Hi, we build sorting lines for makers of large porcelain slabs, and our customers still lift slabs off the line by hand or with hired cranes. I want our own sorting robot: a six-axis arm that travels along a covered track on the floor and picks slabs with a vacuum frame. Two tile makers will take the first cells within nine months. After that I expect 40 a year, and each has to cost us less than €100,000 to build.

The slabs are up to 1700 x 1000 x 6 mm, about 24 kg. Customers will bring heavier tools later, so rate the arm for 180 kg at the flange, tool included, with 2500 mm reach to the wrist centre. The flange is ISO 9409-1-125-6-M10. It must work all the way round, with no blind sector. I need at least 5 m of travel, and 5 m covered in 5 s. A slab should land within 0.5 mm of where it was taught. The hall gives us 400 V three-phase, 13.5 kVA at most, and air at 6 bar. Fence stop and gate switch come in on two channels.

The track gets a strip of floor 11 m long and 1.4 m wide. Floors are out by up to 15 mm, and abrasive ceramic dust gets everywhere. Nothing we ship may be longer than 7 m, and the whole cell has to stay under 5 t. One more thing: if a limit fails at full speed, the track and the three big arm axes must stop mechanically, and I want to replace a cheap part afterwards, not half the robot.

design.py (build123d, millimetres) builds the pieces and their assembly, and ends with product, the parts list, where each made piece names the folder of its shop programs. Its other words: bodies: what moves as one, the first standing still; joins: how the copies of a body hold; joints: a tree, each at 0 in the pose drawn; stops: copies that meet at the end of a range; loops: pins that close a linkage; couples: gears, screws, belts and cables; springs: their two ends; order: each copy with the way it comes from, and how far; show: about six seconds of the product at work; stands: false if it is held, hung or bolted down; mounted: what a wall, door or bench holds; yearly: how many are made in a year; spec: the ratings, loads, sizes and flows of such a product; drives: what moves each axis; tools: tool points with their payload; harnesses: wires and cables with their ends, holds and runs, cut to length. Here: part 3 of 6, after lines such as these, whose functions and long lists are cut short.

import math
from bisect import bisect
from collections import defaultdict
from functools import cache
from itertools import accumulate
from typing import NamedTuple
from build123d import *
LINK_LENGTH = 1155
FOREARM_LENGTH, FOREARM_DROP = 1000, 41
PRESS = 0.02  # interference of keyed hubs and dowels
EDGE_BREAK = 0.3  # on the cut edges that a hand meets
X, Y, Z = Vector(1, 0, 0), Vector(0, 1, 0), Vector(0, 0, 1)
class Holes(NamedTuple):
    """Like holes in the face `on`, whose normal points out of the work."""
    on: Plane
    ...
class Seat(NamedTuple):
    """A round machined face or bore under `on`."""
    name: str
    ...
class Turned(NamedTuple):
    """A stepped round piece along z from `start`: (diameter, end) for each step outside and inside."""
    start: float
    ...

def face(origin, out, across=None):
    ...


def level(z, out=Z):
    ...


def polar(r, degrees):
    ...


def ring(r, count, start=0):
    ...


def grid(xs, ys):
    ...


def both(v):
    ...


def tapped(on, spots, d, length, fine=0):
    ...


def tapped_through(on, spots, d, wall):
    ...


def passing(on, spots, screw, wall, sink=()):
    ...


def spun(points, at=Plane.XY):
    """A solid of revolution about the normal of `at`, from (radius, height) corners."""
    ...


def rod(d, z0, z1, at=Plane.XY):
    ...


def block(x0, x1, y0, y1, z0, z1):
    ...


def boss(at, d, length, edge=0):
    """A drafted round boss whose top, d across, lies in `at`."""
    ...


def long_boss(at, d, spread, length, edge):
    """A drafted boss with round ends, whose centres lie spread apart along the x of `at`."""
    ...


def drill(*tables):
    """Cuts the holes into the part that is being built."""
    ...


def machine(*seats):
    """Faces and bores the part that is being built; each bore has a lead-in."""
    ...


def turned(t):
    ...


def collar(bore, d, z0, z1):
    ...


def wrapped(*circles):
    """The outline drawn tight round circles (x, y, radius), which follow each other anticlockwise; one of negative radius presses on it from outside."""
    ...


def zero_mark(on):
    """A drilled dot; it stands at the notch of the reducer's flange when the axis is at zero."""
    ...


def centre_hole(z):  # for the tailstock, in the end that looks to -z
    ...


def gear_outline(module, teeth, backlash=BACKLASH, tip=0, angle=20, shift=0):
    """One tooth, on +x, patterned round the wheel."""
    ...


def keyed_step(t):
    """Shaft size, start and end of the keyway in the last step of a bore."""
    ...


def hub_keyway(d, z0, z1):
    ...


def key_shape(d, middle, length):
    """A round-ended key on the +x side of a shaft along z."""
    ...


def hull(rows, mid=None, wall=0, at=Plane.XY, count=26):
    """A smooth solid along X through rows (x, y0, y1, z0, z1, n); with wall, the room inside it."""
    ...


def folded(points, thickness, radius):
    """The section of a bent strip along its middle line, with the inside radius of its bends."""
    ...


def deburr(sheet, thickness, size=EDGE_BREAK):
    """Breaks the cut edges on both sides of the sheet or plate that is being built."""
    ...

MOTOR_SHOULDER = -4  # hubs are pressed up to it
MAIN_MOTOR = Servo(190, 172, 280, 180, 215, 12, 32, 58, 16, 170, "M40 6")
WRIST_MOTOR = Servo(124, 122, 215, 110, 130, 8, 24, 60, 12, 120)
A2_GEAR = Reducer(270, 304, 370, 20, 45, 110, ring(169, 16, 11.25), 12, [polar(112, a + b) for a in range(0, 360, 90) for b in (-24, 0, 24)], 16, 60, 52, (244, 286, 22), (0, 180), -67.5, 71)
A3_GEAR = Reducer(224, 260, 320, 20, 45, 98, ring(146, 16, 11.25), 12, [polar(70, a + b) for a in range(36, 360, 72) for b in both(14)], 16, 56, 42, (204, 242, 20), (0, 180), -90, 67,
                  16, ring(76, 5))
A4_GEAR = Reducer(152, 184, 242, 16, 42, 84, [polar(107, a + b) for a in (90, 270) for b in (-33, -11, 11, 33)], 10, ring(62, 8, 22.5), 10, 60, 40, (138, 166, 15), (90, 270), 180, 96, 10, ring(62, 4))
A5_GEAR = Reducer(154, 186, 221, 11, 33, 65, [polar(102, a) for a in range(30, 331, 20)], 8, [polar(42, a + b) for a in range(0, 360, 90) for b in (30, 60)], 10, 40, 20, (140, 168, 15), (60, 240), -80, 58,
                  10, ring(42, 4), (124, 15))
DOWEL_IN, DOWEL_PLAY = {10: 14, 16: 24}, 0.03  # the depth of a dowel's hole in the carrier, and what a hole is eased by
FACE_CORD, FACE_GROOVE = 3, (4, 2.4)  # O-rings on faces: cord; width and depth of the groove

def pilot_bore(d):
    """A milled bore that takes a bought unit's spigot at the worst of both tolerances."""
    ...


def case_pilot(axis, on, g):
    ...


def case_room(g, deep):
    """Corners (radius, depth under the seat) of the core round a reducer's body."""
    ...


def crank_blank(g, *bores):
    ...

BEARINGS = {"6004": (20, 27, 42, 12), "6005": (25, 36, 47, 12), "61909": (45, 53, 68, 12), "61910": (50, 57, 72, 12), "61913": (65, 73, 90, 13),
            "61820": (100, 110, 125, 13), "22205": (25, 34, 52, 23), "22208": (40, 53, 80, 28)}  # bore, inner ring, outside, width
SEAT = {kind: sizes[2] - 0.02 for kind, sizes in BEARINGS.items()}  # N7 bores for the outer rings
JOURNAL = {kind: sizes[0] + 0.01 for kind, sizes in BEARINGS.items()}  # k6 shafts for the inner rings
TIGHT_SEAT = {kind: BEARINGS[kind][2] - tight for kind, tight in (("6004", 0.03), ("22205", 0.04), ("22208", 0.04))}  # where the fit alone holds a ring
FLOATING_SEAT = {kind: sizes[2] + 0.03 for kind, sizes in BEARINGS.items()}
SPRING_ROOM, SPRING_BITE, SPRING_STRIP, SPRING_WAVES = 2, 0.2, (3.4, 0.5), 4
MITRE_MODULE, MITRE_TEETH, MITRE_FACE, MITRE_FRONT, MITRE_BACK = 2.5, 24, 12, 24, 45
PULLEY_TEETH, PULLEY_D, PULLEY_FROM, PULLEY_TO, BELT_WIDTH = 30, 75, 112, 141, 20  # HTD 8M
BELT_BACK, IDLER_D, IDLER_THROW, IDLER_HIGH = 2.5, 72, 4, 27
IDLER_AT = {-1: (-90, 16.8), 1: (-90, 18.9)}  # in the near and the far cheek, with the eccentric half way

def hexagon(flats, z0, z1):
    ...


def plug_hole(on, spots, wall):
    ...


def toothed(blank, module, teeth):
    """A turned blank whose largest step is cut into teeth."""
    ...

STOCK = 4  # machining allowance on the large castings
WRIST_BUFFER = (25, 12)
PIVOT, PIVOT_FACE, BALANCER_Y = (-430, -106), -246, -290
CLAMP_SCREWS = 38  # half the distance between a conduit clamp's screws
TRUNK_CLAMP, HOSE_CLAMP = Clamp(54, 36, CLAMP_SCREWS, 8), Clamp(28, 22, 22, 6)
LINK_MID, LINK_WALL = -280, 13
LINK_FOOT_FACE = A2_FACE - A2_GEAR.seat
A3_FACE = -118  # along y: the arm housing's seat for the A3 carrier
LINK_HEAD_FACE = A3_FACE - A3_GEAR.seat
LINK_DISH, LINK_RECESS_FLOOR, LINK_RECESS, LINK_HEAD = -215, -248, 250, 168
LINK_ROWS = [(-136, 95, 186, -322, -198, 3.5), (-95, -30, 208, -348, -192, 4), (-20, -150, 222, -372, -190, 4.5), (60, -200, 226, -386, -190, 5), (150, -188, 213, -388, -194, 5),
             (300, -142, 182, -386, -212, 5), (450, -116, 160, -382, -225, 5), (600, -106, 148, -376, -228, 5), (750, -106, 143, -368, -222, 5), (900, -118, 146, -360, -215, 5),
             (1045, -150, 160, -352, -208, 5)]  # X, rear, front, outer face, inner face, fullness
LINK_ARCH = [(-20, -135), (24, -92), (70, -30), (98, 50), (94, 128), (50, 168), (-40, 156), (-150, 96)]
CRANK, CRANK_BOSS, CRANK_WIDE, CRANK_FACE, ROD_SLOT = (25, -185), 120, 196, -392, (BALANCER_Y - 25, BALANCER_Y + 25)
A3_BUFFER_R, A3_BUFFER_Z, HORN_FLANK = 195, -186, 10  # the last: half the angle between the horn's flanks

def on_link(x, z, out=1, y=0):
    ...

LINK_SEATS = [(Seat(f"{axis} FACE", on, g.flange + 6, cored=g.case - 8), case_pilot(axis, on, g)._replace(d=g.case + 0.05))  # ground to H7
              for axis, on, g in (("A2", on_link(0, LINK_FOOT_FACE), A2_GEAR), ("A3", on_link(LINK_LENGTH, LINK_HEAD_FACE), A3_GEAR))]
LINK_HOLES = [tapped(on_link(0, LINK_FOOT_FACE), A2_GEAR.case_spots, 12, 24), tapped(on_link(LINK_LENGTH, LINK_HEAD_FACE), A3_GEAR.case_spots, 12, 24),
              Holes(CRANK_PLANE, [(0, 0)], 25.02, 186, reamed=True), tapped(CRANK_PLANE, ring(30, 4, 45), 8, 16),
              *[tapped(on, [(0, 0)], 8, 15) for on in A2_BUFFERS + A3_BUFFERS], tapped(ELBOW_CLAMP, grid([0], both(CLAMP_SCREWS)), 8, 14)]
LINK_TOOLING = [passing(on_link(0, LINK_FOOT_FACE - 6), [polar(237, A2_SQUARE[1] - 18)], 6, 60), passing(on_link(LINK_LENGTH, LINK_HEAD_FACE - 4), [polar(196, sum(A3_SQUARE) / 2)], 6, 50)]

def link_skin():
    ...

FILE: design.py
@cache
def link_rooms():
    with BuildPart() as mouth:
        with BuildSketch(level(LINK_DISH + 0.5)):
            with BuildLine():
                arch = Spline(LINK_ARCH)
                Polyline(arch @ 1, (-200, 96), (-200, -135), arch @ 0)
            make_face()
            with Locations(CRANK):
                Circle(CRANK_BOSS / 2 + 9, mode=Mode.SUBTRACT)
        extrude(amount=190, dir=-Z)
        add(block(-60, 150, -275, -128, *ROD_SLOT))
    cups = [spun([(0, 30), (g.case / 2 - 2, 30), *[(r, -down) for r, down in case_room(g, deep)], (0, -deep)], on_link(x, z))
            for g, x, z, deep in ((A2_GEAR, 0, LINK_FOOT_FACE, 80), (A3_GEAR, LINK_LENGTH, LINK_HEAD_FACE, 58))]
    with BuildPart() as recess:
        add(spun([(0, 4), (52, 4), (56, 0), (LINK_RECESS / 2 - 16, 0), (LINK_RECESS / 2 - 4, 12), (LINK_RECESS / 2 + 2, 135), (0, 135)], on_link(LINK_LENGTH, LINK_RECESS_FLOOR, -1)))
        with BuildSketch(on_link(LINK_LENGTH - LINK_RECESS / 2 + 10, LINK_RECESS_FLOOR - 60, -1)):
            RectangleRounded(70, 110, 28)  # the notch through which the conduit comes out
        extrude(amount=75)
    inside = hull([(60, -150, 178, -386, -204, 4), (150, -150, 200, -388, -204, 4.5), *LINK_ROWS[5:-1], (1005, -104, 104, -353, -228, 4), (1090, -86, 86, -349, -237, 3.5)], LINK_MID, LINK_WALL, count=22)
    return [inside, mouth.part, recess.part, *cups]


def make_link_arm():
    with BuildPart() as link:
        add(link_skin(), clean=False)
        for room in link_rooms():
            add(room, mode=Mode.SUBTRACT, clean=False)
        machine(*(s for seats in LINK_SEATS for s in seats))
        drill(*LINK_HOLES, *LINK_TOOLING)
    return link.part


A3_MOTOR_Y = 122
# From a main motor's flange (z = 0) down into the reducer; shaft and hub have the involute spline JIS D 2001 30 x 18 x 1.5, flank-centred
SPLINE_SIZE, SPLINE_MODULE, SPLINE_ANGLE, SPLINE_TEETH, SPLINE_PLAY = 30, 1.5, 20, 18, 0.04
SPLINE_D, SPLINE_BORE = SPLINE_SIZE - 0.2 * SPLINE_MODULE, SPLINE_SIZE - 2 * SPLINE_MODULE  # over the shaft's tips, and inside the hub's
SPLINE_SHIFT = round((SPLINE_SIZE / SPLINE_MODULE - SPLINE_TEETH - 0.4) / 2, 2)
SPLINE_LENGTH, SPLINE_NECK, SPLINE_RUN_OUT = 30, 23, 25  # the hob cuts the shaft's roots 0.4 mm deeper than the standard's
A2_SPLINE, A3_SPLINE = -150, A3_FACE - A3_MOTOR_Y - 70
A2_INPUT = Turned(A2_SPLINE, [(SPLINE_D, -73), (50, MOTOR_SHOULDER)], [(0, -64), (MAIN_MOTOR.shaft - PRESS, MOTOR_SHOULDER)], cones={(1, -1): 46.4})
A3_INPUT = Turned(A3_SPLINE, [(SPLINE_D, -247), (40, -73), (50, MOTOR_SHOULDER)], A2_INPUT.inside, cones={(1, -1): 36.8})
INPUT_KEYWAY = (MAIN_MOTOR.shaft, -MAIN_MOTOR.shaft_length, MOTOR_SHOULDER)


def spline_outline(play):
    return gear_outline(SPLINE_MODULE, SPLINE_TEETH, play, SPLINE_SIZE, SPLINE_ANGLE, SPLINE_SHIFT)


def spline_neck(t):
    return SPLINE_NECK, t.start + SPLINE_LENGTH, t.start + SPLINE_LENGTH + SPLINE_RUN_OUT


def input_shaft(t):
    neck, *run_out = spline_neck(t)
    with BuildPart() as shaft:
        add(turned(t))
        add(collar(neck, SPLINE_D + 1, *run_out), mode=Mode.SUBTRACT)
        with BuildSketch(level(t.start)):
            Circle(SPLINE_D)
            add(spline_outline(SPLINE_PLAY), mode=Mode.SUBTRACT)
        extrude(amount=SPLINE_LENGTH, mode=Mode.SUBTRACT)
        centre_hole(t.start)
        hub_keyway(*INPUT_KEYWAY)
    return shaft.part


def make_a2_input_shaft():
    return input_shaft(A2_INPUT)


def make_a3_input_shaft():
    return input_shaft(A3_INPUT)


def splined_crank(g, shaft_end):
    with BuildPart() as crank:
        add(crank_blank(g, (g.bore, 20), (SPLINE_SIZE + 2, shaft_end - SPLINE_LENGTH), (SPLINE_BORE, shaft_end), (SPLINE_SIZE + 2, g.end)))
        extrude(spline_outline(0), g.end, dir=Z, mode=Mode.SUBTRACT)
    return crank.part


# ================================================================ counterbalance; z runs from the rear pivot toward the crank
EYE_D, EYE_THICK, EYE_NECK = 130, 76, 72
BARREL_END, BORE_D, ROD_D = 400, 50, 28
BARREL_D, BARREL_SPIGOT, GLAND_SPIGOT, ROD_SEAL = 64, (56, 5), 4, (38, 8)  # spigots centre barrel and gland in the head
SPIGOT_RELIEF = 0.3  # at the end of the barrel's spigot: the flange alone bears, and shuts the O-ring's groove
BARREL = Turned(EYE_NECK, [(BARREL_D, BARREL_END - 20), (98, BARREL_END), (BARREL_SPIGOT[0] - 0.03, BARREL_END + BARREL_SPIGOT[1])],
                [(BORE_D + 1, EYE_NECK + 20), (BORE_D, BARREL_END + BARREL_SPIGOT[1])])  # relieved where the weld shrinks it
HEAD_THICK, HEAD_ARM, HEAD_ARM_WIDE, ACCUMULATOR_OFF = 40, 144, 46, 110
HEAD_END = BARREL_END + HEAD_THICK
HEAD_SPOTS = ring(40, 4, 45)
GLAND = Turned(HEAD_END - GLAND_SPIGOT, [(ROD_SEAL[0] - 0.03, HEAD_END), (98, HEAD_END + 10), (56, HEAD_END + 36)], [(ROD_D + 0.06, HEAD_END + 36)])
ROD_EYE_D, ROD_EYE_THICK, ROD_EYE_NECK, ROD_EYE_WIDE = 84, 40, 74, 48
# The piston stays clear of head and eye even with an A2 buffer fully folded
PISTON_BACK, PISTON_LENGTH, PISTON_NUT, ROD_SPIGOT = 520, 50, 30, 22  # the first from the crank pin to the piston's rear face
PISTON = Turned(0, [(BORE_D - 0.4, PISTON_LENGTH)], [(20, PISTON_NUT), (ROD_SPIGOT, PISTON_LENGTH)])
PISTON_GROOVE = (BORE_D - 11, 23, 27.2)  # ISO 7425-1, for a PTFE glide ring over an O-ring
GLIDE_RING = (PISTON_GROOVE[0] + 5.8, BORE_D)
GUIDE_GROOVES = [(BORE_D - 5, z, z + 5.6) for z in (12, 38.4)]  # ISO 10766
ROD_GROOVE = (ROD_SPIGOT - 4, 39, 42.2)  # for the O-ring that seals the piston to the rod
PISTON_ROD = Turned(2, [(20, PISTON_NUT - 4), (16.4, PISTON_NUT + 1), (ROD_SPIGOT - 0.03, PISTON_LENGTH), (ROD_D, PISTON_BACK - ROD_EYE_NECK), (16.4, PISTON_BACK - ROD_EYE_NECK + 5),
                        (20, PISTON_BACK - ROD_EYE_NECK + 26)], edge=1, cones={(2, -1): 20, (3, 1): 24})
ROD_THREADS = [(PISTON_ROD.start, PISTON_ROD.outside[0][1]), (PISTON_ROD.outside[-2][1], PISTON_ROD.outside[-1][1])]
BONDED_SEAL = 1.5  # under each of the head's screwed-in parts
PIVOT_HALF, CRANK_HALF = BEARINGS["22208"][3] / 2, BEARINGS["22205"][3] / 2
PIVOT_OUT = PIVOT_FACE - BALANCER_Y
PIVOT_PIN = Turned(-66, [(50.05, 0), (52.5, PIVOT_OUT - PIVOT_HALF), (JOURNAL["22208"], PIVOT_OUT + PIVOT_HALF - 0.2)], edge=0.8)
PIVOT_PIN_HOLE = tapped(level(PIVOT_PIN.outside[-1][1]), [(0, 0)], 16, 28)
PIVOT_CAP = Turned(PIVOT_OUT + PIVOT_HALF, [(52, PIVOT_OUT + EYE_THICK / 2 + 1), (108, PIVOT_OUT + EYE_THICK / 2 + 8)], [(17.5, PIVOT_OUT + 29), (27, PIVOT_OUT + EYE_THICK / 2 + 8)], 1.5)
CRANK_PIN = Turned(-180, [(BEARINGS["22205"][0] - 0.01, 0), (84, 10)], edge=1)  # hardened, and ground to g6: it is pushed through ears and bearing by hand
CRANK_PIN_HOLES = passing(level(10), ring(30, 4, 45), 8, 10)
CRANK_SPACER = Turned(0, [(33, 12)], [(25.2, 12)])  # the stack leaves 3 mm for the scatter of the cored slot


def eye_outline(d, neck, wide):
    """Seen along its pin; the neck points to +x."""
    with BuildSketch() as outline:
        Circle(d / 2)
        Rectangle(neck, wide, align=(Align.MIN, Align.CENTER))
        fillet([v for v in outline.vertices() if 0 < v.X < neck - 1 and abs(abs(v.Y) - wide / 2) < 0.01], 12)
    return outline.sketch


REAR_EYE_SEATS = [Seat("BEARING SEAT", level(EYE_THICK / 2), TIGHT_SEAT["22208"], EYE_THICK / 2 + PIVOT_HALF, above=1), Seat("PIN CLEARANCE", level(-PIVOT_HALF), 70, EYE_THICK / 2 - PIVOT_HALF + 0.5, above=0.1, lead_in=0)]
ROD_EYE_SEATS = [Seat("BEARING SEAT", level(ROD_EYE_THICK / 2), TIGHT_SEAT["22205"], ROD_EYE_THICK / 2 + CRANK_HALF, above=1),
                 Seat("SPACER CLEARANCE", level(-CRANK_HALF), 44, ROD_EYE_THICK / 2 - CRANK_HALF + 0.5, above=0.1, lead_in=0)]
ROD_EYE_HOLE = tapped(face((ROD_EYE_NECK, 0, 0), X), [(0, 0)], 20, 30, 1.5)


def make_cylinder_eye():
    with BuildPart() as eye:
        extrude(eye_outline(EYE_D, EYE_NECK, EYE_THICK), EYE_THICK / 2, both=True)
        chamfer(eye.edges().filter_by(Plane.XY), EDGE_BREAK)
        machine(*REAR_EYE_SEATS)
    return eye.part


def make_rod_eye():
    with BuildPart() as eye:
        extrude(eye_outline(ROD_EYE_D, ROD_EYE_NECK, ROD_EYE_WIDE), ROD_EYE_THICK / 2, both=True)
        chamfer(eye.edges().filter_by(Plane.XY), EDGE_BREAK)
        machine(*ROD_EYE_SEATS)
        drill(ROD_EYE_HOLE)
    return eye.part


BREATHER_FACE = face((-BARREL_D / 2, 0, EYE_NECK + 14), -X)  # on the underside; it vents the room behind the piston
BARREL_HOLES = [tapped_through(level(BARREL_END), HEAD_SPOTS, 10, 20), tapped_through(BREATHER_FACE, [(0, 0)], 6, 8)]


def make_cylinder_barrel():
    with BuildPart() as barrel:
        add(turned(BARREL))
        drill(*BARREL_HOLES)
    return barrel.part


def head_outline():
    with BuildSketch() as outline:
        Circle(52)
        RectangleRounded(2 * HEAD_ARM, HEAD_ARM_WIDE, 4)
        fillet([v for v in outline.vertices() if abs(math.hypot(v.X, v.Y) - 52) < 0.01 and abs(v.Y) > 1], 12)
    return outline.sketch


ROD_SEAL_FLOOR = HEAD_THICK - GLAND_SPIGOT - ROD_SEAL[1]
HEAD_SEATS = [Seat("ROD SEAL SEAT", level(HEAD_THICK), ROD_SEAL[0], HEAD_THICK - ROD_SEAL_FLOOR, above=1), Seat("ROD BORE", level(ROD_SEAL_FLOOR), ROD_D + 1, ROD_SEAL_FLOOR + 0.5, above=0.1, lead_in=0)]
HEAD_FLOOR = BARREL_SPIGOT[1] + SPIGOT_RELIEF
BARREL_SEATS = [Seat("O RING GROOVE", level(0, -Z), BARREL_SPIGOT[0] + 2 * FACE_GROOVE[0], FACE_GROOVE[1], ROD_D, 1, 0),
                Seat("BARREL PILOT", level(FACE_GROOVE[1], -Z), BARREL_SPIGOT[0], HEAD_FLOOR - FACE_GROOVE[1], ROD_D, 0.1, 0.4)]
HEAD_SCREWS = passing(level(HEAD_THICK), HEAD_SPOTS, 10, HEAD_THICK)
OIL_WAY_Z = 18
HEAD_ENDS = [face((side * HEAD_ARM, 0, OIL_WAY_Z), X * side) for side in both(1)]
GAUGE_FACE = face((78, 0, HEAD_THICK), Z, Y)
HEAD_PORTS = [tapped(level(0, -Z), grid(both(ACCUMULATOR_OFF), [0]), 18, 14, 1.5), *[tapped(on, [(0, 0)], 12, 13, 1.5) for on in HEAD_ENDS], tapped(GAUGE_FACE, [(0, 0)], 12, 15, 1.5),
              *[Holes(on, [(0, 0)], 10, HEAD_ARM - 22) for on in HEAD_ENDS], Holes(level(HEAD_FLOOR, -Z), grid(both(21), [0]), 6, OIL_WAY_Z - HEAD_FLOOR)]


def make_cylinder_head():
    """The cross manifold: it leads the oil from the rod side to both accumulators."""
    with BuildPart() as head:
        extrude(head_outline(), HEAD_THICK)
        deburr(head, HEAD_THICK)
        machine(*HEAD_SEATS, *BARREL_SEATS)
        drill(HEAD_SCREWS, *HEAD_PORTS)
    return head.part


GLAND_HOLES = passing(level(HEAD_END + 10), HEAD_SPOTS, 10, 10)


def make_rod_gland():
    with BuildPart() as gland:
        add(turned(GLAND))
        drill(GLAND_HOLES)
    return gland.part


def make_piston():
    with BuildPart() as piston:
        add(turned(PISTON))
        add([collar(d, BORE_D, z0, z1) for d, z0, z1 in (PISTON_GROOVE, *GUIDE_GROOVES)], mode=Mode.SUBTRACT)
    return piston.part


def make_piston_seal():
    return collar(GLIDE_RING[0], GLIDE_RING[1], PISTON_GROOVE[1] + 0.05, PISTON_GROOVE[2] - 0.05)


def make_guide_ring():
    d, z0, z1 = GUIDE_GROOVES[0]
    with BuildPart() as band:
        add(collar(d, BORE_D - 0.06, 0.05, z1 - z0 - 0.05))
        add(block(0, BORE_D, -1, 1, 0, z1 - z0), mode=Mode.SUBTRACT)
    return band.part


def make_piston_rod():
    with BuildPart() as bar:
        add(turned(PISTON_ROD))
        add(collar(ROD_GROOVE[0], ROD_D, *ROD_GROOVE[1:]), mode=Mode.SUBTRACT)
    return bar.part


def make_pivot_pin():
    with BuildPart() as pivot:
        add(turned(PIVOT_PIN))
        drill(PIVOT_PIN_HOLE)
    return pivot.part


def make_pivot_cap():
    return turned(PIVOT_CAP)


def make_crank_pin():
    with BuildPart() as crank:
        add(turned(CRANK_PIN))
        centre_hole(CRANK_PIN.start)
        drill(CRANK_PIN_HOLES)
    return crank.part


def make_crank_spacer():
    return turned(CRANK_SPACER)


ACCUMULATOR_D, ACCUMULATOR_LENGTH = 132, 232


def make_accumulator():
    """Its port's shoulder lies in z = 0."""
    r = ACCUMULATOR_D / 2
    with BuildPart() as shell:
        for wall, mode in ((0, Mode.ADD), (9, Mode.SUBTRACT)):
            with BuildSketch(Plane.XZ):
                with Locations((0, ACCUMULATOR_LENGTH / 2 + 4)):
                    RectangleRounded(2 * (r - wall), ACCUMULATOR_LENGTH - 32 - 2 * wall, r - wall - 8)
                split(bisect_by=Plane.YZ)
            revolve(axis=Axis.Z, mode=mode)
        add([hexagon(36, 0, 22), rod(18, -12, 0), rod(30, ACCUMULATOR_LENGTH - 14, ACCUMULATOR_LENGTH)])
        with Locations((0, 0, ACCUMULATOR_LENGTH / 2 + 4)):
            Torus(r - 3, 4.5)  # the girth weld between its two shells
        add(rod(8, -12, 32), mode=Mode.SUBTRACT)
    return shell.part


def make_gauge():
    """Its dial looks along +y."""
    dial = face((0, 0, 30), Y)
    with BuildPart() as gauge:
        add([rod(12, -10, 14), hexagon(17, 0, 8), rod(40, -11, 11, dial)])
        add(rod(34, 9, 11, dial), mode=Mode.SUBTRACT)
    return gauge.part


def make_fill_valve():
    with BuildPart() as valve:
        add([rod(12, -10, 0), hexagon(17, 0, 10), rod(14, 10, 34)])
    return valve.part


def make_breather():
    with BuildPart() as breather:
        add([rod(6, -5, 0), hexagon(11, 0, 5), spun([(0, 5), (5, 5), (4, 17), (0, 17)])])
        add(rod(3, -5, 14), mode=Mode.SUBTRACT)
    return breather.part


CUFF_D, CUFF_LENGTH, CUFF_STRETCH, CLIP_WIDE = 60, 15, 1.025, 9  # the cuffs are stretched over the gland and the rod
BELLOWS_VENT = 6  # with a sieve, under the first fold: the bellows breathes through it as the rod moves


def make_bellows(length):
    folds, wall, bore = 6, 2, GLAND.outside[-1][0] / CUFF_STRETCH
    pleats = [(CUFF_D / 2 + 8 * (k % 2), CUFF_LENGTH + k * (length - CUFF_LENGTH) / (2 * folds)) for k in range(2 * folds + 1)]
    crest, vent_z = pleats[1]
    with BuildPart() as bellows:
        add(spun([(CUFF_D / 2, 0), *pleats, *[(r - wall, z) for r, z in pleats[::-1]], (bore / 2, CUFF_LENGTH), (bore / 2, 0)]))
        add(rod(BELLOWS_VENT, 0, crest + 1, face((0, 0, vent_z), -X)), mode=Mode.SUBTRACT)
    return bellows.part


def make_bellows_cuff():
    """The end of the bellows that travels with the rod."""
    return collar(ROD_D / CUFF_STRETCH, CUFF_D, 0, CUFF_LENGTH)


def make_bellows_clip():
    """A worm-drive clip, drawn tight into the cuff; its screw lies on the -x side."""
    r = CUFF_D / 2 - 0.2
    screw = face((-r - 5, 0, 0), Y)
    with BuildPart() as clip:
        add([rod(2 * r + 1.4, *both(CLIP_WIDE / 2)), block(-r - 5, 2 - r, -8, 8, -5.5, 5.5), rod(9, -8, 8, screw), hexagon(7, 8, 13).moved(screw.location)])
        add(rod(2 * r, -6, 6), mode=Mode.SUBTRACT)
    return clip.part


# ================================================================ arm housing; x runs along A4 from under A3
ARM_REAR, ARM_WALL, ARM_INSIDE = -215, 12, 88
# The spur stages of A4 and A5 run in an oil bath between the motor plate and a cast partition
MOTOR_PLATE, MOTOR_PLATE_UP = (204, 398, 25), 8
GEAR_CASE = face((ARM_REAR + MOTOR_PLATE[2], 0, 0), -X, -Y)
PARTITION, PARTITION_BOSS, A4_BEARING_FLOOR = (-134, -122), (112, -93), -103
GEAR_CASE_SPOTS, GEAR_CASE_DOWELS = grid(both(89), both(65)) + grid(both(76), both(156)), [(-84, -112), (84, 112)]
WRIST_BACK = -354  # the A4 carrier's face, from the wrist centre
ARM_FRONT = FOREARM_LENGTH + WRIST_BACK - A4_GEAR.seat
# An idler bridges the distance to each outer motor, so that the gears are small and their teeth run at under 14 m/s
WRIST_MODULE, WRIST_PINION_TEETH, WRIST_IDLER_TEETH, WRIST_WHEEL_TEETH = 2, 24, 27, 48
AXLE_PITCH = WRIST_MODULE * (WRIST_IDLER_TEETH + WRIST_WHEEL_TEETH) / 2
MOTOR_PITCH = AXLE_PITCH + WRIST_MODULE * (WRIST_PINION_TEETH + WRIST_IDLER_TEETH) / 2
AXLE_D, AXLE_IN, AXLE_FACE = 15, 14, PARTITION[0] - 4
AXLE_FACES = [face((AXLE_FACE, 0, side * AXLE_PITCH), -X) for side in (1, -1)]  # A4, A5
ARM_ROWS = [(x, low, high, -half, half, n) for x, low, high, half, n in (
    (GEAR_CASE.origin.X - STOCK, -192, 208, 103, 6), (-140, -188, 218, 103, 5.5), (-40, -152, 214, 103, 4.5), (100, -130, 198, 104, 3.6), (250, -120, 172, 112, 2.8),
    (420, -118, 148, 121, 2.2), (530, -121, 132, 125, 2), (ARM_FRONT + STOCK, -123, 123, 125, 2))]  # x, bottom, top, half width, fullness
ARM_PADS = [(-70, 262), (330, 172), (560, 136)]  # x and height of the pads on top
ARM_BOSSES = [face((x, 0, z), Z) for x, z in ((-165, 228), (200, 212))]  # for further equipment
# The horn's flat flanks meet the A3 buffers, and it flares into the housing: y, length, thickness, corner radius, lean of the flanks
HORN = [(-206, 67, 46, 3, HORN_FLANK), (-164, 69, 48, 3, HORN_FLANK), (-100, 137, 51, 23, 0), (0, 152, 56, 26, 0), (12, 118, 36, 16, 0)]
HORN_Z = FOREARM_DROP + polar(A3_BUFFER_R, HORN_FLANK)[0]
HORN_ROOT = face((0, -112, HORN_Z - 38), -Y)  # a hollow shoulder carries it


def on_a3(y, out):
    return face((0, y, FOREARM_DROP), Y * out)


ARM_MOTOR_FACES = [face((ARM_REAR, 0, k * MOTOR_PITCH), -X) for k in (1, -1, 0)]  # A4, A5, A6
ARM_TIE = face((-160, 125, 150), Y, -X)
ARM_NOSE = face((ARM_FRONT, 0, 0), X)
A3_INDEX = face((A3_GEAR.flange / 2 + 4, A3_FACE - 4, FOREARM_DROP), -Y)  # its pin points at the notch when A3 is at zero
ARM_SEATS = {
    "near": [Seat("A3 RIM", on_a3(A3_FACE - 4, -1), 264, cored=42), Seat("A3 CARRIER SEAT", on_a3(A3_FACE - 4, -1), pilot_bore(A3_GEAR.carrier), 4, 42, 1), Seat("A3 SEAL SEAT", on_a3(A3_FACE, -1), 55, 7, 42, 1)],
    "far": [Seat("A3 MOTOR FACE", on_a3(A3_MOTOR_Y, 1), 268, cored=168), Seat("A3 MOTOR PILOT", on_a3(A3_MOTOR_Y, 1), pilot_bore(MAIN_MOTOR.pilot), 5, 168, 1)],
    "rear": [Seat("A4 BEARING SEAT", face((PARTITION[0], 0, 0), -X), SEAT["61913"], A4_BEARING_FLOOR - PARTITION[0], 64, 1),
             Seat("SEAL SEAT", face((A4_BEARING_FLOOR, 0, 0), -X), 75, PARTITION_BOSS[1] - A4_BEARING_FLOOR + 1, 64, 0.1), *[Seat("AXLE BOSS", on, 36) for on in AXLE_FACES]],
    "front": [Seat("NOSE", ARM_NOSE, 256, cored=176), case_pilot("A4", ARM_NOSE, A4_GEAR)]}
ARM_HOLES = {"A3 carrier": passing(on_a3(-ARM_INSIDE, 1), A3_GEAR.carrier_spots, 16, -ARM_INSIDE - A3_FACE, (26, 15, 0.5)), "A3 motor": tapped(on_a3(A3_MOTOR_Y, 1), MAIN_MOTOR.spots, 12, 22),
             "plate": tapped(GEAR_CASE, GEAR_CASE_SPOTS, 8, 20), "plate dowels": Holes(GEAR_CASE, GEAR_CASE_DOWELS, 10, 17, reamed=True),
             "axles": Holes(face((AXLE_FACE, 0, 0), -X), grid([0], both(AXLE_PITCH)), AXLE_D - PRESS, AXLE_IN + 2, reamed=True),
             "index": Holes(A3_INDEX, [(0, 0)], 6, 14, reamed=True), **{f"boss {k}": tapped(on, [(0, 0)], 12, 18) for k, on in enumerate(ARM_BOSSES, 1)},
             "A3 dowels": Holes(on_a3(A3_FACE, -1), A3_GEAR.dowel_spots, A3_GEAR.dowel, -ARM_INSIDE - A3_FACE, through=True, reamed=True),
             "A4 case": tapped(ARM_NOSE, A4_GEAR.case_spots, 10, 22),
             "eye": tapped(face((ARM_PADS[0][0], 0, ARM_PADS[0][1]), Z), [(0, 0)], 16, 28),
             "trunk": tapped(face((ARM_PADS[1][0], 0, ARM_PADS[1][1]), Z), grid(both(CLAMP_SCREWS), [0]), 8, 22),
             "tie": tapped(ARM_TIE, [(0, 0)], 6, 12),
             "hose": tapped(face((ARM_PADS[2][0], 0, ARM_PADS[2][1]), Z), grid([0], both(HOSE_CLAMP.screws)), 6, 14)}


@cache
def arm_skin():
    with BuildPart() as skin:
        add(hull(ARM_ROWS, at=Plane.XZ, count=20))
        add(boss(on_a3(A3_FACE - 4 - STOCK, -1), 258, 76), clean=False)
        add(boss(on_a3(A3_MOTOR_Y + STOCK, 1), 262, 76), clean=False)
        with BuildPart(mode=Mode.PRIVATE) as horn:
            for y, long, thick, corner, lean in HORN:
                with BuildSketch(face((0, y, HORN_Z), -Y)) as outline:
                    Polygon(*[(side * (long / 2 + v * math.tan(math.radians(lean))), v) for side in both(1) for v in both(thick / 2)[::side]], align=None)
                    fillet(outline.vertices(), corner)
            loft(ruled=True)
        add(horn.part, clean=False)
        add(long_boss(HORN_ROOT, 72, 60, 112, 8), clean=False)
        add(boss(face((ARM_PADS[0][0], 0, ARM_PADS[0][1]), Z), 40, 70, 4), clean=False)  # for a lifting eye
        add([boss(ARM_TIE, 52, 50, 3), boss(A3_INDEX, 22, 22, 2), *[boss(on, 36, 38, 3) for on in ARM_BOSSES]], clean=False)
        for (x, z), size in zip(ARM_PADS[1:], ((104, 40), (38, 66))):
            with BuildSketch(face((x, 0, z), Z)):
                RectangleRounded(*size, 8)
            extrude(amount=-26, clean=False)
    return skin.part


def gear_case_outline(grow=0):
    return wrapped(*[circle for side in (1, -1) for circle in ((0, 0, 90 + grow), (0, side * MOTOR_PITCH, 52 + grow))])


@cache
def arm_rooms():
    with BuildPart() as room:
        add(hull(ARM_ROWS, wall=ARM_WALL, at=Plane.XZ, count=20))
        add(block(PARTITION[1], ARM_FRONT - 62, -200, 200, -300, 300), mode=Mode.INTERSECT, clean=False)
        add([rod(200, 0, 40, on_a3(-ARM_INSIDE, -1)), rod(250, 0, 40, on_a3(ARM_INSIDE, 1)), block(270, 390, -24, 24, 136, 200),
             rod(PARTITION_BOSS[0], PARTITION[0], PARTITION_BOSS[1], Plane.YZ)], mode=Mode.SUBTRACT, clean=False)  # bosses inside
        add(long_boss(HORN_ROOT.offset(-24), 44, 60, 88, 12), clean=False)
        add(rod(174, -60, 40, on_a3(A3_MOTOR_Y, 1)), clean=False)
        add(rod(236, -45, -12, on_a3(A3_MOTOR_Y, 1)) - [rod(44, -50, 0, on_a3(A3_MOTOR_Y, 1)).moved(Pos(x, 0, z)) for x, z in MAIN_MOTOR.spots], clean=False)  # between the motor's screws
        add(rod(46, -45, 40, on_a3(A3_FACE, -1)), clean=False)
        add(spun([(0, 50), (A4_GEAR.case / 2 - 3, 50), *[(r, -deep) for r, deep in case_room(A4_GEAR, 70)], (0, -70)], ARM_NOSE), clean=False)
        extrude(GEAR_CASE.offset(40) * gear_case_outline(), PARTITION[0] - GEAR_CASE.origin.X + 40, dir=X, clean=False)
        add(turned(Turned(PARTITION[0] - 1, [(82, A4_BEARING_FLOOR - STOCK), (67, PARTITION_BOSS[1] + 5)], edge=0)).moved(Plane.YZ.location), clean=False)
        add([spun([(0, STOCK), (16, STOCK), (16, -10), (23, -10), (23, -28), (0, -28)], on) for on in AXLE_FACES], mode=Mode.SUBTRACT, clean=False)  # bosses for the idlers' axles
    return [room.part]


def make_arm_housing():
    with BuildPart() as arm:
        add(arm_skin(), clean=False)
        add(arm_rooms(), mode=Mode.SUBTRACT, clean=False)
        add(block(ARM_REAR, GEAR_CASE.origin.X, -150, 150, -250, 250), mode=Mode.SUBTRACT, clean=False)  # the motor plate's face
        machine(*(s for seats in ARM_SEATS.values() for s in seats))
        drill(*ARM_HOLES.values())
    return arm.part


# The wrist dress is plugged to a bracket that lies under the arm's trunk clamp
DRESS_SHEET, DRESS_BEND, DRESS_WIDE, DRESS_BACK, DRESS_UP = 3, 3, 76, -62, 92
DRESS_LINE = [(52, DRESS_SHEET / 2), (DRESS_BACK + DRESS_SHEET / 2, DRESS_SHEET / 2), (DRESS_BACK + DRESS_SHEET / 2, DRESS_UP + 18)]
DRESS_HOLES = [passing(level(DRESS_SHEET), ARM_HOLES["trunk"].spots, 8, DRESS_SHEET),
               Holes(face((DRESS_BACK + DRESS_SHEET, 0, DRESS_UP), X), grid(both(18), [0]), 16, DRESS_SHEET, through=True)]  # signal, air


def make_dress_bracket():
    with BuildPart() as bracket:
        extrude(Plane.XZ * folded(DRESS_LINE, DRESS_SHEET, DRESS_BEND), DRESS_WIDE / 2, both=True)
        drill(*DRESS_HOLES)
    return bracket.part


PLATE_MOTORS = [face((0, k * MOTOR_PITCH, MOTOR_PLATE[2]), Z) for k in (1, -1, 0)]
PLATE_GROOVE, PILOT_RING = 3 + FACE_GROOVE[0] / 2, (2.7, 1.6)  # the O-ring's line outside the gear case; width and depth of the step for a motor's O-ring
PLATE_BEARING, OIL_LEVEL = 11, -30  # how deep the bearing lies in the plate; the wheels dip 20 mm
MOTOR_PLATE_SEATS = {"inner": [Seat("A5 BEARING SEAT", level(0, -Z), FLOATING_SEAT["61910"], PLATE_BEARING + SPRING_ROOM, above=1), Seat("SEAL SEAT", level(PLATE_BEARING + SPRING_ROOM, -Z), 65, 9, above=0.1)],
                     "outer": [*[Seat("O RING STEP", on, WRIST_MOTOR.pilot + 2 * PILOT_RING[0], PILOT_RING[1], above=1, lead_in=0) for on in PLATE_MOTORS[:2]],
                               *[Seat("MOTOR PILOT", on, pilot_bore(WRIST_MOTOR.pilot), 4, above=1, lead_in=0) for on in PLATE_MOTORS],
                               *[Seat("PINION PASSAGE", on.offset(-4), 58, MOTOR_PLATE[2] - 3.5, above=0.1, lead_in=0) for on in PLATE_MOTORS[:2]]]}
MOTOR_PLATE_HOLES = {"dowels": Holes(level(0, -Z), [(x, -y) for x, y in GEAR_CASE_DOWELS], 10.03, 16, reamed=True),
                     "axles": Holes(level(0, -Z), ARM_HOLES["axles"].spots, AXLE_D + 0.03, 13, reamed=True),
                     "screws": passing(level(MOTOR_PLATE[2]), GEAR_CASE_SPOTS, 8, MOTOR_PLATE[2], (14, 9, 0.5)),
                     "motors": tapped(level(MOTOR_PLATE[2]), [(u, v + on.origin.Y) for on in PLATE_MOTORS for u, v in WRIST_MOTOR.spots], 8, 15),
                     "oil": plug_hole(level(MOTOR_PLATE[2]), grid(both(74), [OIL_LEVEL]), MOTOR_PLATE[2])}  # fill and level with the forearm lying, drain with it raised


def motor_plate_outline():
    with BuildSketch() as outline:
        with Locations((0, MOTOR_PLATE_UP)):
            RectangleRounded(*MOTOR_PLATE[:2], 60)
    return outline.sketch


def make_motor_plate():
    with BuildPart() as plate:
        extrude(motor_plate_outline(), MOTOR_PLATE[2])
        deburr(plate, MOTOR_PLATE[2])
        extrude(gear_case_outline(PLATE_GROOVE + FACE_GROOVE[0] / 2) - gear_case_outline(PLATE_GROOVE - FACE_GROOVE[0] / 2), FACE_GROOVE[1], dir=Z, mode=Mode.SUBTRACT)
        machine(*MOTOR_PLATE_SEATS["inner"], *MOTOR_PLATE_SEATS["outer"])
        drill(*MOTOR_PLATE_HOLES.values())
    return plate.part


def make_gear_case_o_ring():
    line = gear_case_outline(PLATE_GROOVE).wire()
    return Solid.sweep(Face(Wire.make_circle(FACE_CORD / 2, Plane(line @ 0, z_dir=line % 0))), line)


# The three shafts lie one inside another; their z is the arm's x. Each is located in the wrist and slides in a keyed socket at the rear.
# The two wheels run on each other
A5_APEX, A6_APEX = -260, -180  # mitre apexes, from the wrist centre
WHEEL_D, PINION_D, WHEEL_WIDE, PINION_LENGTH = WRIST_MODULE * (WRIST_WHEEL_TEETH + 2), WRIST_MODULE * (WRIST_PINION_TEETH + 2), 20, 48

A6_SHAFT_D, A5_TUBE_D, A4_TUBE_D, SOCKET_PLAY = 15, 30, 40, 0.03
HUB_START, A5_WHEEL_AT = ARM_REAR - MOTOR_SHOULDER, GEAR_CASE.origin.X + 2
A4_WHEEL_AT, NOSE_BEARING = A5_WHEEL_AT + PINION_LENGTH - WHEEL_WIDE, -132
WRIST_PINION = Turned(0, [(PINION_D, WHEEL_WIDE), (38, PINION_LENGTH)], [(WRIST_MOTOR.shaft - PRESS, PINION_LENGTH)])
PINION_SPACER = Turned(0, [(38, A5_WHEEL_AT - HUB_START)], [(WRIST_MOTOR.shaft + 0.1, A5_WHEEL_AT - HUB_START)])
PINION_CAP = Turned(-14, [(WRIST_MOTOR.shaft - 0.3, 0), (34, 2.5)], edge=0.3)
PINION_CAP_HOLE = passing(level(2.5), [(0, 0)], 8, 16.5, (14, 8.5, 0.5))
A6_COUPLING = Turned(HUB_START, [(38, -150), (28, -116)], [(WRIST_MOTOR.shaft - PRESS, -153), (A6_SHAFT_D + SOCKET_PLAY, -116)])
A5_WHEEL = Turned(HUB_START, [(JOURNAL["61910"], GEAR_CASE.origin.X - PLATE_BEARING + 12), (56, A5_WHEEL_AT), (WHEEL_D, A5_WHEEL_AT + WHEEL_WIDE), (56, A4_WHEEL_AT),
                              (JOURNAL["61910"], NOSE_BEARING), (JOURNAL["61909"], NOSE_BEARING + 12), (40, -68)],
                  [(40, -148), (32, -114), (A5_TUBE_D + SOCKET_PLAY, -68)], 0.4, {(0, -1): 46.4, (6, 1): 36.8})
A4_WHEEL = Turned(A4_WHEEL_AT, [(WHEEL_D, A4_WHEEL_AT + WHEEL_WIDE), (82, A4_BEARING_FLOOR - 14), (72, A4_BEARING_FLOOR - 13), (JOURNAL["61913"], A4_BEARING_FLOOR), (60, -86), (54, -20)],
                  [(SEAT["61910"], A4_WHEEL_AT + 12), (FLOATING_SEAT["61909"], NOSE_BEARING + 13), (55, -112), (44, -66), (A4_TUBE_D + SOCKET_PLAY, -20)], 0.4, {(4, 1): 56})
NEEDLE_D, NEEDLE_WIDE, THRUST_WIDE = 21, 16, 4
AXLE_ROOM, THRUST_WASHER, END_FLOAT = AXLE_FACE - GEAR_CASE.origin.X, 1, 0.4  # an idler runs on two needle bearings, between two washers
IDLER_LENGTH = AXLE_ROOM - 2 * THRUST_WASHER - END_FLOAT
WRIST_IDLER = Turned(0, [(WRIST_MODULE * (WRIST_IDLER_TEETH + 2), WHEEL_WIDE + 2), (32, IDLER_LENGTH)], [(NEEDLE_D, IDLER_LENGTH)])
IDLER_AXLE = Turned(-AXLE_IN, [(AXLE_D, AXLE_ROOM + 11)], edge=0.4)
NOSE_END, REAR_NEEDLE = FOREARM_LENGTH + A6_APEX - MITRE_BACK - THRUST_WIDE, 100  # the A6 shaft runs in a needle bearing at each; it whirls above 8000 rpm
A4_TUBE = Turned(-64, [(A4_TUBE_D, FOREARM_LENGTH + WRIST_BACK - 30)], [(32, FOREARM_LENGTH + WRIST_BACK - 30)], 0.8)
A5_TUBE_BORE, NOSE_SPIGOT, NOSE_SEAL = 17, 45, NOSE_END - NEEDLE_WIDE - 4
A5_TUBE = Turned(-112, [(A5_TUBE_D, 568)], cones={(0, -1): 27.3})  # the whole is too long for the lathe, so its nose is pressed in
A5_NOSE = Turned(A5_TUBE.outside[0][1] - NOSE_SPIGOT, [(NEEDLE_D + 2 * PRESS, A5_TUBE.outside[0][1]), (A5_TUBE_D, FOREARM_LENGTH + WRIST_BACK + 2),
                                                      (JOURNAL["6005"], FOREARM_LENGTH + A5_APEX - MITRE_FRONT), (24.8, NOSE_END)], edge=0.4, cones={(2, 1): 24.8})
NEEDLE_CUP, CUP_MOUTH = Turned(0, [(NEEDLE_D + PRESS, 12)], [(A6_SHAFT_D + 0.03, 10), (0, 12)], 0.3), A6_APEX + 20  # its floor stops the A6 shaft
A6_SHAFT = Turned(-149, [(A6_SHAFT_D, FOREARM_LENGTH + CUP_MOUTH + NEEDLE_CUP.inside[0][1] - 0.1)], edge=0.4, cones={(0, -1): 14.2})
A5_TUBE_HOLES = [Holes(level(A5_TUBE.start, -Z), [(0, 0)], NEEDLE_D + 1, REAR_NEEDLE - 1 - A5_TUBE.start),
                 Holes(level(A5_TUBE.start, -Z), [(0, 0)], NEEDLE_D, REAR_NEEDLE + NEEDLE_WIDE + 1 - A5_TUBE.start, reamed=True),
                 Holes(level(A5_TUBE.outside[0][1]), [(0, 0)], NEEDLE_D, NOSE_SPIGOT + 2, reamed=True, lead_in=0.5)]
NOSE_HOLE = Holes(level(NOSE_END), [(0, 0)], NEEDLE_D, NOSE_END - NOSE_SEAL + 0.5, reamed=True, lead_in=0.5)
A4_TUBE_KEYS = [(A4_TUBE_D, z, 40) for z in (A4_TUBE.start + 23, A4_TUBE.outside[0][1] - 23)]  # shaft size, middle, length
A5_TUBE_KEYS, A5_NOSE_KEYS = [(A5_TUBE_D, A5_TUBE.start + 24, 40)], [(25, A5_NOSE.outside[2][1] - 11, 18)]
A6_SHAFT_KEYS = [(A6_SHAFT_D, A6_SHAFT.start + 18, 32)]
A6_PIN = Holes(face((A6_SHAFT_D / 2, 0, FOREARM_LENGTH + A6_APEX - 39), X), [(0, 0)], 5, A6_SHAFT_D, through=True, reamed=True)
A6_COUPLING_KEYWAYS = [(WRIST_MOTOR.shaft, HUB_START, -155), keyed_step(A6_COUPLING)]
WRIST_PINION_KEYWAY, A4_WHEEL_KEYWAY, A5_WHEEL_KEYWAY = map(keyed_step, (WRIST_PINION, A4_WHEEL, A5_WHEEL))


def make_wrist_pinion():
    with BuildPart() as pinion:
        add(toothed(WRIST_PINION, WRIST_MODULE, WRIST_PINION_TEETH))
        hub_keyway(*WRIST_PINION_KEYWAY)
    return pinion.part


def make_wrist_idler():
    return toothed(WRIST_IDLER, WRIST_MODULE, WRIST_IDLER_TEETH)


def make_idler_axle():
    return turned(IDLER_AXLE)


def make_pinion_spacer():
    with BuildPart() as spacer:
        add(turned(PINION_SPACER))
        hub_keyway(*keyed_step(PINION_SPACER))
    return spacer.part


def make_pinion_cap():
    with BuildPart() as cap:
        add(turned(PINION_CAP))
        drill(PINION_CAP_HOLE)
    return cap.part


def make_a4_wheel():
    with BuildPart() as wheel:
        add(toothed(A4_WHEEL, WRIST_MODULE, WRIST_WHEEL_TEETH))
        hub_keyway(*A4_WHEEL_KEYWAY)
    return wheel.part


def make_a5_wheel():
    with BuildPart() as wheel:
        add(toothed(A5_WHEEL, WRIST_MODULE, WRIST_WHEEL_TEETH))
        hub_keyway(*A5_WHEEL_KEYWAY)
    return wheel.part


def make_a6_coupling():
    with BuildPart() as coupling:
        add(turned(A6_COUPLING))
        for keyway in A6_COUPLING_KEYWAYS:
            hub_keyway(*keyway)
    return coupling.part


def keyed_shaft(sizes, keys, *holes):
    with BuildPart() as shaft:
        add(turned(sizes))
        add([key_shape(*key) for key in keys], mode=Mode.SUBTRACT)
        drill(*holes)
    return shaft.part


def make_a4_tube():
    return keyed_shaft(A4_TUBE, A4_TUBE_KEYS)


def make_a5_tube():
    return keyed_shaft(A5_TUBE._replace(inside=[(A5_TUBE_BORE, A5_TUBE.outside[0][1])]), A5_TUBE_KEYS, *A5_TUBE_HOLES)


def make_a5_nose():
    return keyed_shaft(A5_NOSE, A5_NOSE_KEYS, Holes(NOSE_HOLE.on, [(0, 0)], A5_TUBE_BORE, NOSE_END - A5_NOSE.start, through=True), NOSE_HOLE)


def make_a6_shaft():
    return keyed_shaft(A6_SHAFT, A6_SHAFT_KEYS, A6_PIN)


# ================================================================ wrist body; its origin is the wrist centre
WRIST_STOCK = 3
CHEEK_R, FORK_HALF, POCKET_FLOOR, COVER_FACE = 94, 97, 112, 138  # on the far side
NEAR_OUT = 25  # the near cheek stands further out, for the A5 reducer's length
WRIST_ROWS = [(x, -high, high, -half, half + share * NEAR_OUT, n) for x, high, half, share, n in (
    (WRIST_BACK - 4 - WRIST_STOCK, 121, 123, 0, 2), (-325, 121, 124, 0.2, 2), (-290, 110, 127, 0.7, 2.4), (-250, 92, 131, 1, 3.2), (-180, 84, 133, 1, 4.2), (-90, 89, 133, 1, 5), (0, CHEEK_R, 133, 1, 5),
    *[(*polar(CHEEK_R, a)[::-1], half, 1, 5) for a, half in ((20, 133), (40, 132), (58, 129), (74, 124))])]  # x, half height, half width, share of the near side's step, fullness
POCKET_R, COVER_R, COVER_SCREW_R = (54, 66), (69, 82), (61.5, 74)  # at the A5 mitre and on A5
FORK_TIP, FORK_ANGLE = -114, 53  # the hand swings into the wedge
CARTRIDGE_SEAT, CARTRIDGE_PILOT, CARTRIDGE_D = 90, 68, JOURNAL["61820"]
CARTRIDGE_SPOTS = ring(41.5, 6)
A5_FACE = FORK_HALF + NEAR_OUT - 3
A5_CHEEK = POCKET_FLOOR + NEAR_OUT - A5_FACE


def on_side(x, y):
    return face((x, y, 0), Y * math.copysign(1, y))


def cheek_out(side):
    return NEAR_OUT if side < 0 else 0


def on_cheek(x, y):
    return on_side(x, y - cheek_out(y))


def teardrop(radii):
    """The outline round the A5 mitre's axis and A5."""
    turn = 90 + math.degrees(math.asin((radii[1] - radii[0]) / -A5_APEX))
    rear, front = [[(x + polar(r, a)[0], polar(r, a)[1]) for a in angles] for x, r, angles in ((A5_APEX, radii[0], (turn, 180, -turn)), (0, radii[1], (-turn, 0, turn)))]
    with BuildSketch() as outline:
        with BuildLine():
            ThreePointArc(rear)
            Line(rear[2], front[0])
            ThreePointArc(front)
            Line(front[2], rear[0])
        make_face()
    return outline.sketch


COVER_SPOTS = [(x, side * y) for side in both(1) for x, y in (polar(COVER_SCREW_R[1], 28), polar(COVER_SCREW_R[1], 88), (A5_APEX / 2 - 3, sum(COVER_SCREW_R) / 2),
                                                               (A5_APEX + polar(COVER_SCREW_R[0], 120)[0], polar(COVER_SCREW_R[0], 120)[1]))]
WRIST_REAR = face((WRIST_BACK - 4, 0, 0), -X)
PLATE_SEAT = WRIST_BACK + 12
WRIST_SEATS = {
    "rear": [Seat("RIM", WRIST_REAR, 252, cored=60), Seat("A4 CARRIER SEAT", WRIST_REAR, pilot_bore(A4_GEAR.carrier), 4, 60, 1), Seat("BEARING SLEEVE FLANGE", WRIST_REAR.offset(-4), 91, 12, 60, 1),
             Seat("BEARING SLEEVE PILOT", WRIST_REAR.offset(-16), CARTRIDGE_PILOT, 32, 60, 1)],
    "near": [Seat("CARTRIDGE FLANGE", on_cheek(A5_APEX, -POCKET_FLOOR), round(CARTRIDGE_D + 1), POCKET_FLOOR - CARTRIDGE_SEAT, 60, 1), Seat("CARTRIDGE PILOT", on_cheek(A5_APEX, -CARTRIDGE_SEAT), CARTRIDGE_PILOT, 24, 60, 1),
             Seat("STUB BEARING SEAT", on_cheek(0, -POCKET_FLOOR), TIGHT_SEAT["6004"], 12, above=1), Seat("STUB CLEARANCE", on_cheek(0, 12 - POCKET_FLOOR), 34, 10, above=0.1, lead_in=0)],
    "far": [Seat("CARTRIDGE FLANGE", on_cheek(A6_APEX, POCKET_FLOOR), round(CARTRIDGE_D + 1), POCKET_FLOOR - CARTRIDGE_SEAT, 60, 1), Seat("CARTRIDGE PILOT", on_cheek(A6_APEX, CARTRIDGE_SEAT), CARTRIDGE_PILOT, 24, 60, 1),
            Seat("A5 BEARING SEAT", on_cheek(0, POCKET_FLOOR), SEAT["61820"], 13, 112, 1)]}
WRIST_WALL, FLUTE = 14, 20  # the flutes give a key its way to the A4 case screws
KEEPER_SPOTS = [polar(69, a) for a in (180, 202)]  # washers under the tensioner keep the A5 bearing in its seat
A5_BUFFER_ALONG, A5_BUFFER_SUNK = 71, 7  # the hand's barrel meets them before it meets the wedge
A5_BUFFERS = [face((FORK_TIP - x, 0, side * z), Vector(z, 0, side * x).normalized(), Y).offset(-A5_BUFFER_SUNK) for x, z in [polar(A5_BUFFER_ALONG, FORK_ANGLE)] for side in both(1)]
WRIST_PLUGS = [plug_hole(face((-236, 0, side * 94), Z * side), [(0, 0)], 22) for side in both(1)]  # the mitres and the A4 reducer share one oil bath
A5_NOTCH = X.rotate(Axis.Y, A5_GEAR.notch)
WRIST_MARKS = [zero_mark(on_side(WRIST_BACK + 2, -126.5)), zero_mark(face(A5_NOTCH * 85 - Y * 128, A5_NOTCH, Y))]


def idler_hole(side):
    return tapped_through(on_cheek(0, side * POCKET_FLOOR), [(IDLER_AT[side][0] - IDLER_THROW, IDLER_AT[side][1])], 8, POCKET_FLOOR - FORK_HALF)


WRIST_HOLES = {"rear": [tapped(WRIST_REAR.offset(-4), A4_GEAR.carrier_spots, 10, 20), Holes(WRIST_REAR.offset(-4), A4_GEAR.dowel_spots, A4_GEAR.dowel + DOWEL_PLAY, 18, reamed=True)],
               "buffers": [tapped(on, [(0, 0)], 6, 10) for on in A5_BUFFERS],
               "nose": [Holes(face((CUP_MOUTH, 0, 0), -X), [(0, 0)], NEEDLE_D, NEEDLE_CUP.outside[0][1] + 0.5, reamed=True)],
               "near": [tapped(on_cheek(0, -COVER_FACE), COVER_SPOTS, 6, 14), tapped(on_cheek(A5_APEX, -CARTRIDGE_SEAT), CARTRIDGE_SPOTS, 6, 13),
                        passing(on_cheek(0, -POCKET_FLOOR), A5_GEAR.carrier_spots, 10, A5_CHEEK, (17, 10.5, 0.5))],
               "near pocket": [Holes(on_cheek(0, -POCKET_FLOOR), A5_GEAR.dowel_spots, A5_GEAR.dowel, A5_CHEEK, through=True, reamed=True), idler_hole(-1)],
               "far": [tapped(on_cheek(0, COVER_FACE), COVER_SPOTS, 6, 14), tapped(on_cheek(A6_APEX, CARTRIDGE_SEAT), CARTRIDGE_SPOTS, 6, 13), idler_hole(1),
                       tapped_through(on_cheek(0, POCKET_FLOOR), KEEPER_SPOTS, 4, POCKET_FLOOR - FORK_HALF)]}


@cache
def wrist_skin():
    with BuildPart() as skin:
        add(hull(WRIST_ROWS, 0, at=Plane.XZ, count=26))
        add([boss(plug.on, 30, 14) for plug in WRIST_PLUGS], clean=False)
        for side in both(1):
            with BuildPart(mode=Mode.PRIVATE) as pad:
                loft([on_cheek(0, side * y) * teardrop([r + grow for r in COVER_R]) for y, grow in ((60, 3), (COVER_FACE + WRIST_STOCK, 0))], ruled=True)
            add(pad.part, clean=False)
    return skin.part


def fork_wedge(wall):
    with BuildSketch() as wedge:
        tip = FORK_TIP - wall / math.sin(math.radians(FORK_ANGLE))
        back = tip - 130 / math.tan(math.radians(FORK_ANGLE))
        Polygon((tip, 0), (back, -130), (130, -130), (130, 130), (back, 130), align=None)
        fillet([v for v in wedge.vertices() if abs(v.Y) < 1], 30 - wall)
    return Plane.XZ * wedge.sketch


@cache
def wrist_rooms():
    with BuildPart() as fork:
        extrude(Pos(0, FORK_HALF) * fork_wedge(0), 2 * FORK_HALF + NEAR_OUT, dir=-Y)
        add([rod(WRIST_BUFFER[0] + 7, 0, A5_BUFFER_SUNK + 1, on) for on in A5_BUFFERS])
        add(rod(99, 0, 10, on_side(0, WRIST_STOCK - A5_FACE)), mode=Mode.SUBTRACT)  # pad for the A5 carrier
        add(rod(118, -10, 20, on_cheek(0, FORK_HALF)))
    with BuildPart() as chamber:
        add(hull([(x, -high, high, -98, 98 + share * NEAR_OUT, n) for x, high, share, n in ((-324, 82, 0.2, 2.2), (-290, 80, 0.7, 2.3), (-250, 76, 1, 2.6), (-200, 70, 1, 3.4), (A6_APEX + 36, 68, 1, 4))],
                 0, at=Plane.XZ, count=8))
        add([rod(WRIST_BUFFER[0] + 9, -20, 0, on) for on in A5_BUFFERS], mode=Mode.SUBTRACT)
        extrude(fork_wedge(WRIST_WALL), COVER_FACE + NEAR_OUT, both=True, mode=Mode.SUBTRACT)
        add([rod(92, -330, -312, Plane.YZ), rod(34, CUP_MOUTH, FORK_TIP, Plane.YZ)], mode=Mode.SUBTRACT)  # bosses for the shafts' bearings
        add(rod(62, WRIST_BACK - 50, -300, Plane.YZ))
        for x, side in ((A5_APEX, -1), (A6_APEX, 1)):
            across = face((x, -cheek_out(side), 0), Y * side)
            add(rod(102, 68, POCKET_FLOOR, across), mode=Mode.SUBTRACT)  # boss for a cartridge
            add(rod(120, 80, POCKET_FLOOR, across), mode=Mode.SUBTRACT)
            add(rod(62, 60, POCKET_FLOOR + 5, across))
    with BuildPart() as flutes:
        with BuildSketch(WRIST_REAR.offset(10)):
            for spot in A4_GEAR.case_spots:
                SlotCenterPoint(Vector(spot) * 1.1, spot, FLUTE)
        extrude(amount=-200)
    pockets = []
    for side in both(1):
        with BuildPart() as pocket:
            loft([on_cheek(0, side * y) * teardrop([r + grow for r in POCKET_R]) for y, grow in ((POCKET_FLOOR, -1), (COVER_FACE + 30, 1))], ruled=True)
        pockets.append(pocket.part)
    return [fork.part, chamber.part, flutes.part, *pockets]


def make_wrist_body():
    with BuildPart() as wrist:
        add(wrist_skin(), clean=False)
        for room in wrist_rooms():
            add(room, mode=Mode.SUBTRACT, clean=False)
        add([block(-340, 100, COVER_FACE, 150, -100, 100), block(-340, 100, -180, -COVER_FACE - NEAR_OUT, -100, 100), rod(100, -5, 0, on_side(0, -A5_FACE))], mode=Mode.SUBTRACT, clean=False)
        machine(*(s for seats in WRIST_SEATS.values() for s in seats))
        drill(*(h for holes in WRIST_HOLES.values() for h in holes), *WRIST_PLUGS, *WRIST_MARKS)
    return wrist.part


WRIST_COVER_THICK, WRIST_COVER_HOLLOW, WRIST_COVER_EDGE = 14, 8, 3
WRIST_COVER_HOLES = passing(level(WRIST_COVER_THICK), COVER_SPOTS, 6, WRIST_COVER_THICK, (11, 6.5, 0.5))


def make_wrist_cover():
    with BuildPart() as cover:
        extrude(teardrop(COVER_R), WRIST_COVER_THICK)
        fillet(cover.faces().sort_by(Axis.Z)[-1].edges(), WRIST_COVER_EDGE)
        extrude(teardrop(POCKET_R), WRIST_COVER_HOLLOW, mode=Mode.SUBTRACT)
        drill(WRIST_COVER_HOLES)
    return cover.part


WRIST_CLAMP, WRIST_CLAMP_TURN = (-120, -28), -25  # the hose clamp on the far cover
WRIST_CLAMP_HOLES = tapped_through(level(WRIST_COVER_THICK), [(WRIST_CLAMP[0] + u, WRIST_CLAMP[1] + v) for u, v in ring(HOSE_CLAMP.screws, 2, WRIST_CLAMP_TURN + 90)], 6, WRIST_COVER_THICK - WRIST_COVER_HOLLOW)


def make_far_wrist_cover():
    with BuildPart() as cover:
        add(make_wrist_cover())
        drill(WRIST_CLAMP_HOLES)
    return cover.part


# These lie along z, measured from the mitres' apex
CARTRIDGE_SEAL = POCKET_FLOOR - 20 - SPRING_ROOM


def cartridge_sizes(out):
    return Turned(MITRE_BACK, [(58, 72 + out), (CARTRIDGE_PILOT - 0.03, CARTRIDGE_SEAT + out), (CARTRIDGE_D, POCKET_FLOOR + out)],
                  [(SEAT["6004"], MITRE_BACK + 12), (31, CARTRIDGE_SEAL + out), (35, POCKET_FLOOR - 12 - SPRING_ROOM + out), (FLOATING_SEAT["6004"], POCKET_FLOOR + out)])


def cartridge_groove(out):
    return CARTRIDGE_PILOT - 3.2, 82 + out, 85 + out


def cartridge_holes(out):
    return passing(level(POCKET_FLOOR + out), CARTRIDGE_SPOTS, 6, POCKET_FLOOR - CARTRIDGE_SEAT, (11, 7, 0.5))


def pulley_end(out):
    """A shaft's last steps, its key and its end thread."""
    return ([(25, POCKET_FLOOR - 12 + out), (JOURNAL["6004"], POCKET_FLOOR + out), (15 + PRESS, PULLEY_TO - 0.5 + out)], (15, (PULLEY_FROM + PULLEY_TO) / 2 + out, 25),
            tapped(level(PULLEY_TO - 0.5 + out), [(0, 0)], 5, 11))


def mitre_shaft(out):
    """Sizes, keys and end threads."""
    steps, key, thread_hole = pulley_end(out)
    sizes = Turned(MITRE_FRONT + 0.5, [(15 + PRESS, MITRE_BACK), (JOURNAL["6004"], MITRE_BACK + 12), *steps], cones={(2, -1): 22.5})
    return sizes, [(15, (MITRE_FRONT + MITRE_BACK) / 2, 16), key], thread_hole, tapped(level(sizes.start, -Z), [(0, 0)], 5, 11)


def stub_shaft():
    steps, key, thread_hole = pulley_end(NEAR_OUT)
    return Turned(A5_FACE - 55, [(A5_GEAR.bore, A5_FACE + 1), *steps]), [(A5_GEAR.bore, A5_FACE - 29, 45), key], thread_hole


END_WASHER = Turned(0, [(20, 1.5)], [(5.3, 1.5)], 0)  # draws a hub against its bearing
KEEPER_D, KEEPER_THICK = 20, 3
SLEEVE_SEAT = A5_APEX - PLATE_SEAT
SLEEVE_BEARINGS = (MITRE_BACK, SLEEVE_SEAT - 2)  # the first locates the A5 tube, the second floats
BEARING_SLEEVE = Turned(MITRE_BACK, [(CARTRIDGE_PILOT - 0.03, SLEEVE_SEAT), (90, SLEEVE_SEAT + 12)],
                        [(SEAT["6005"], MITRE_BACK + 12), (40, SLEEVE_BEARINGS[1] - SPRING_ROOM), (FLOATING_SEAT["6005"], SLEEVE_SEAT + 12)])
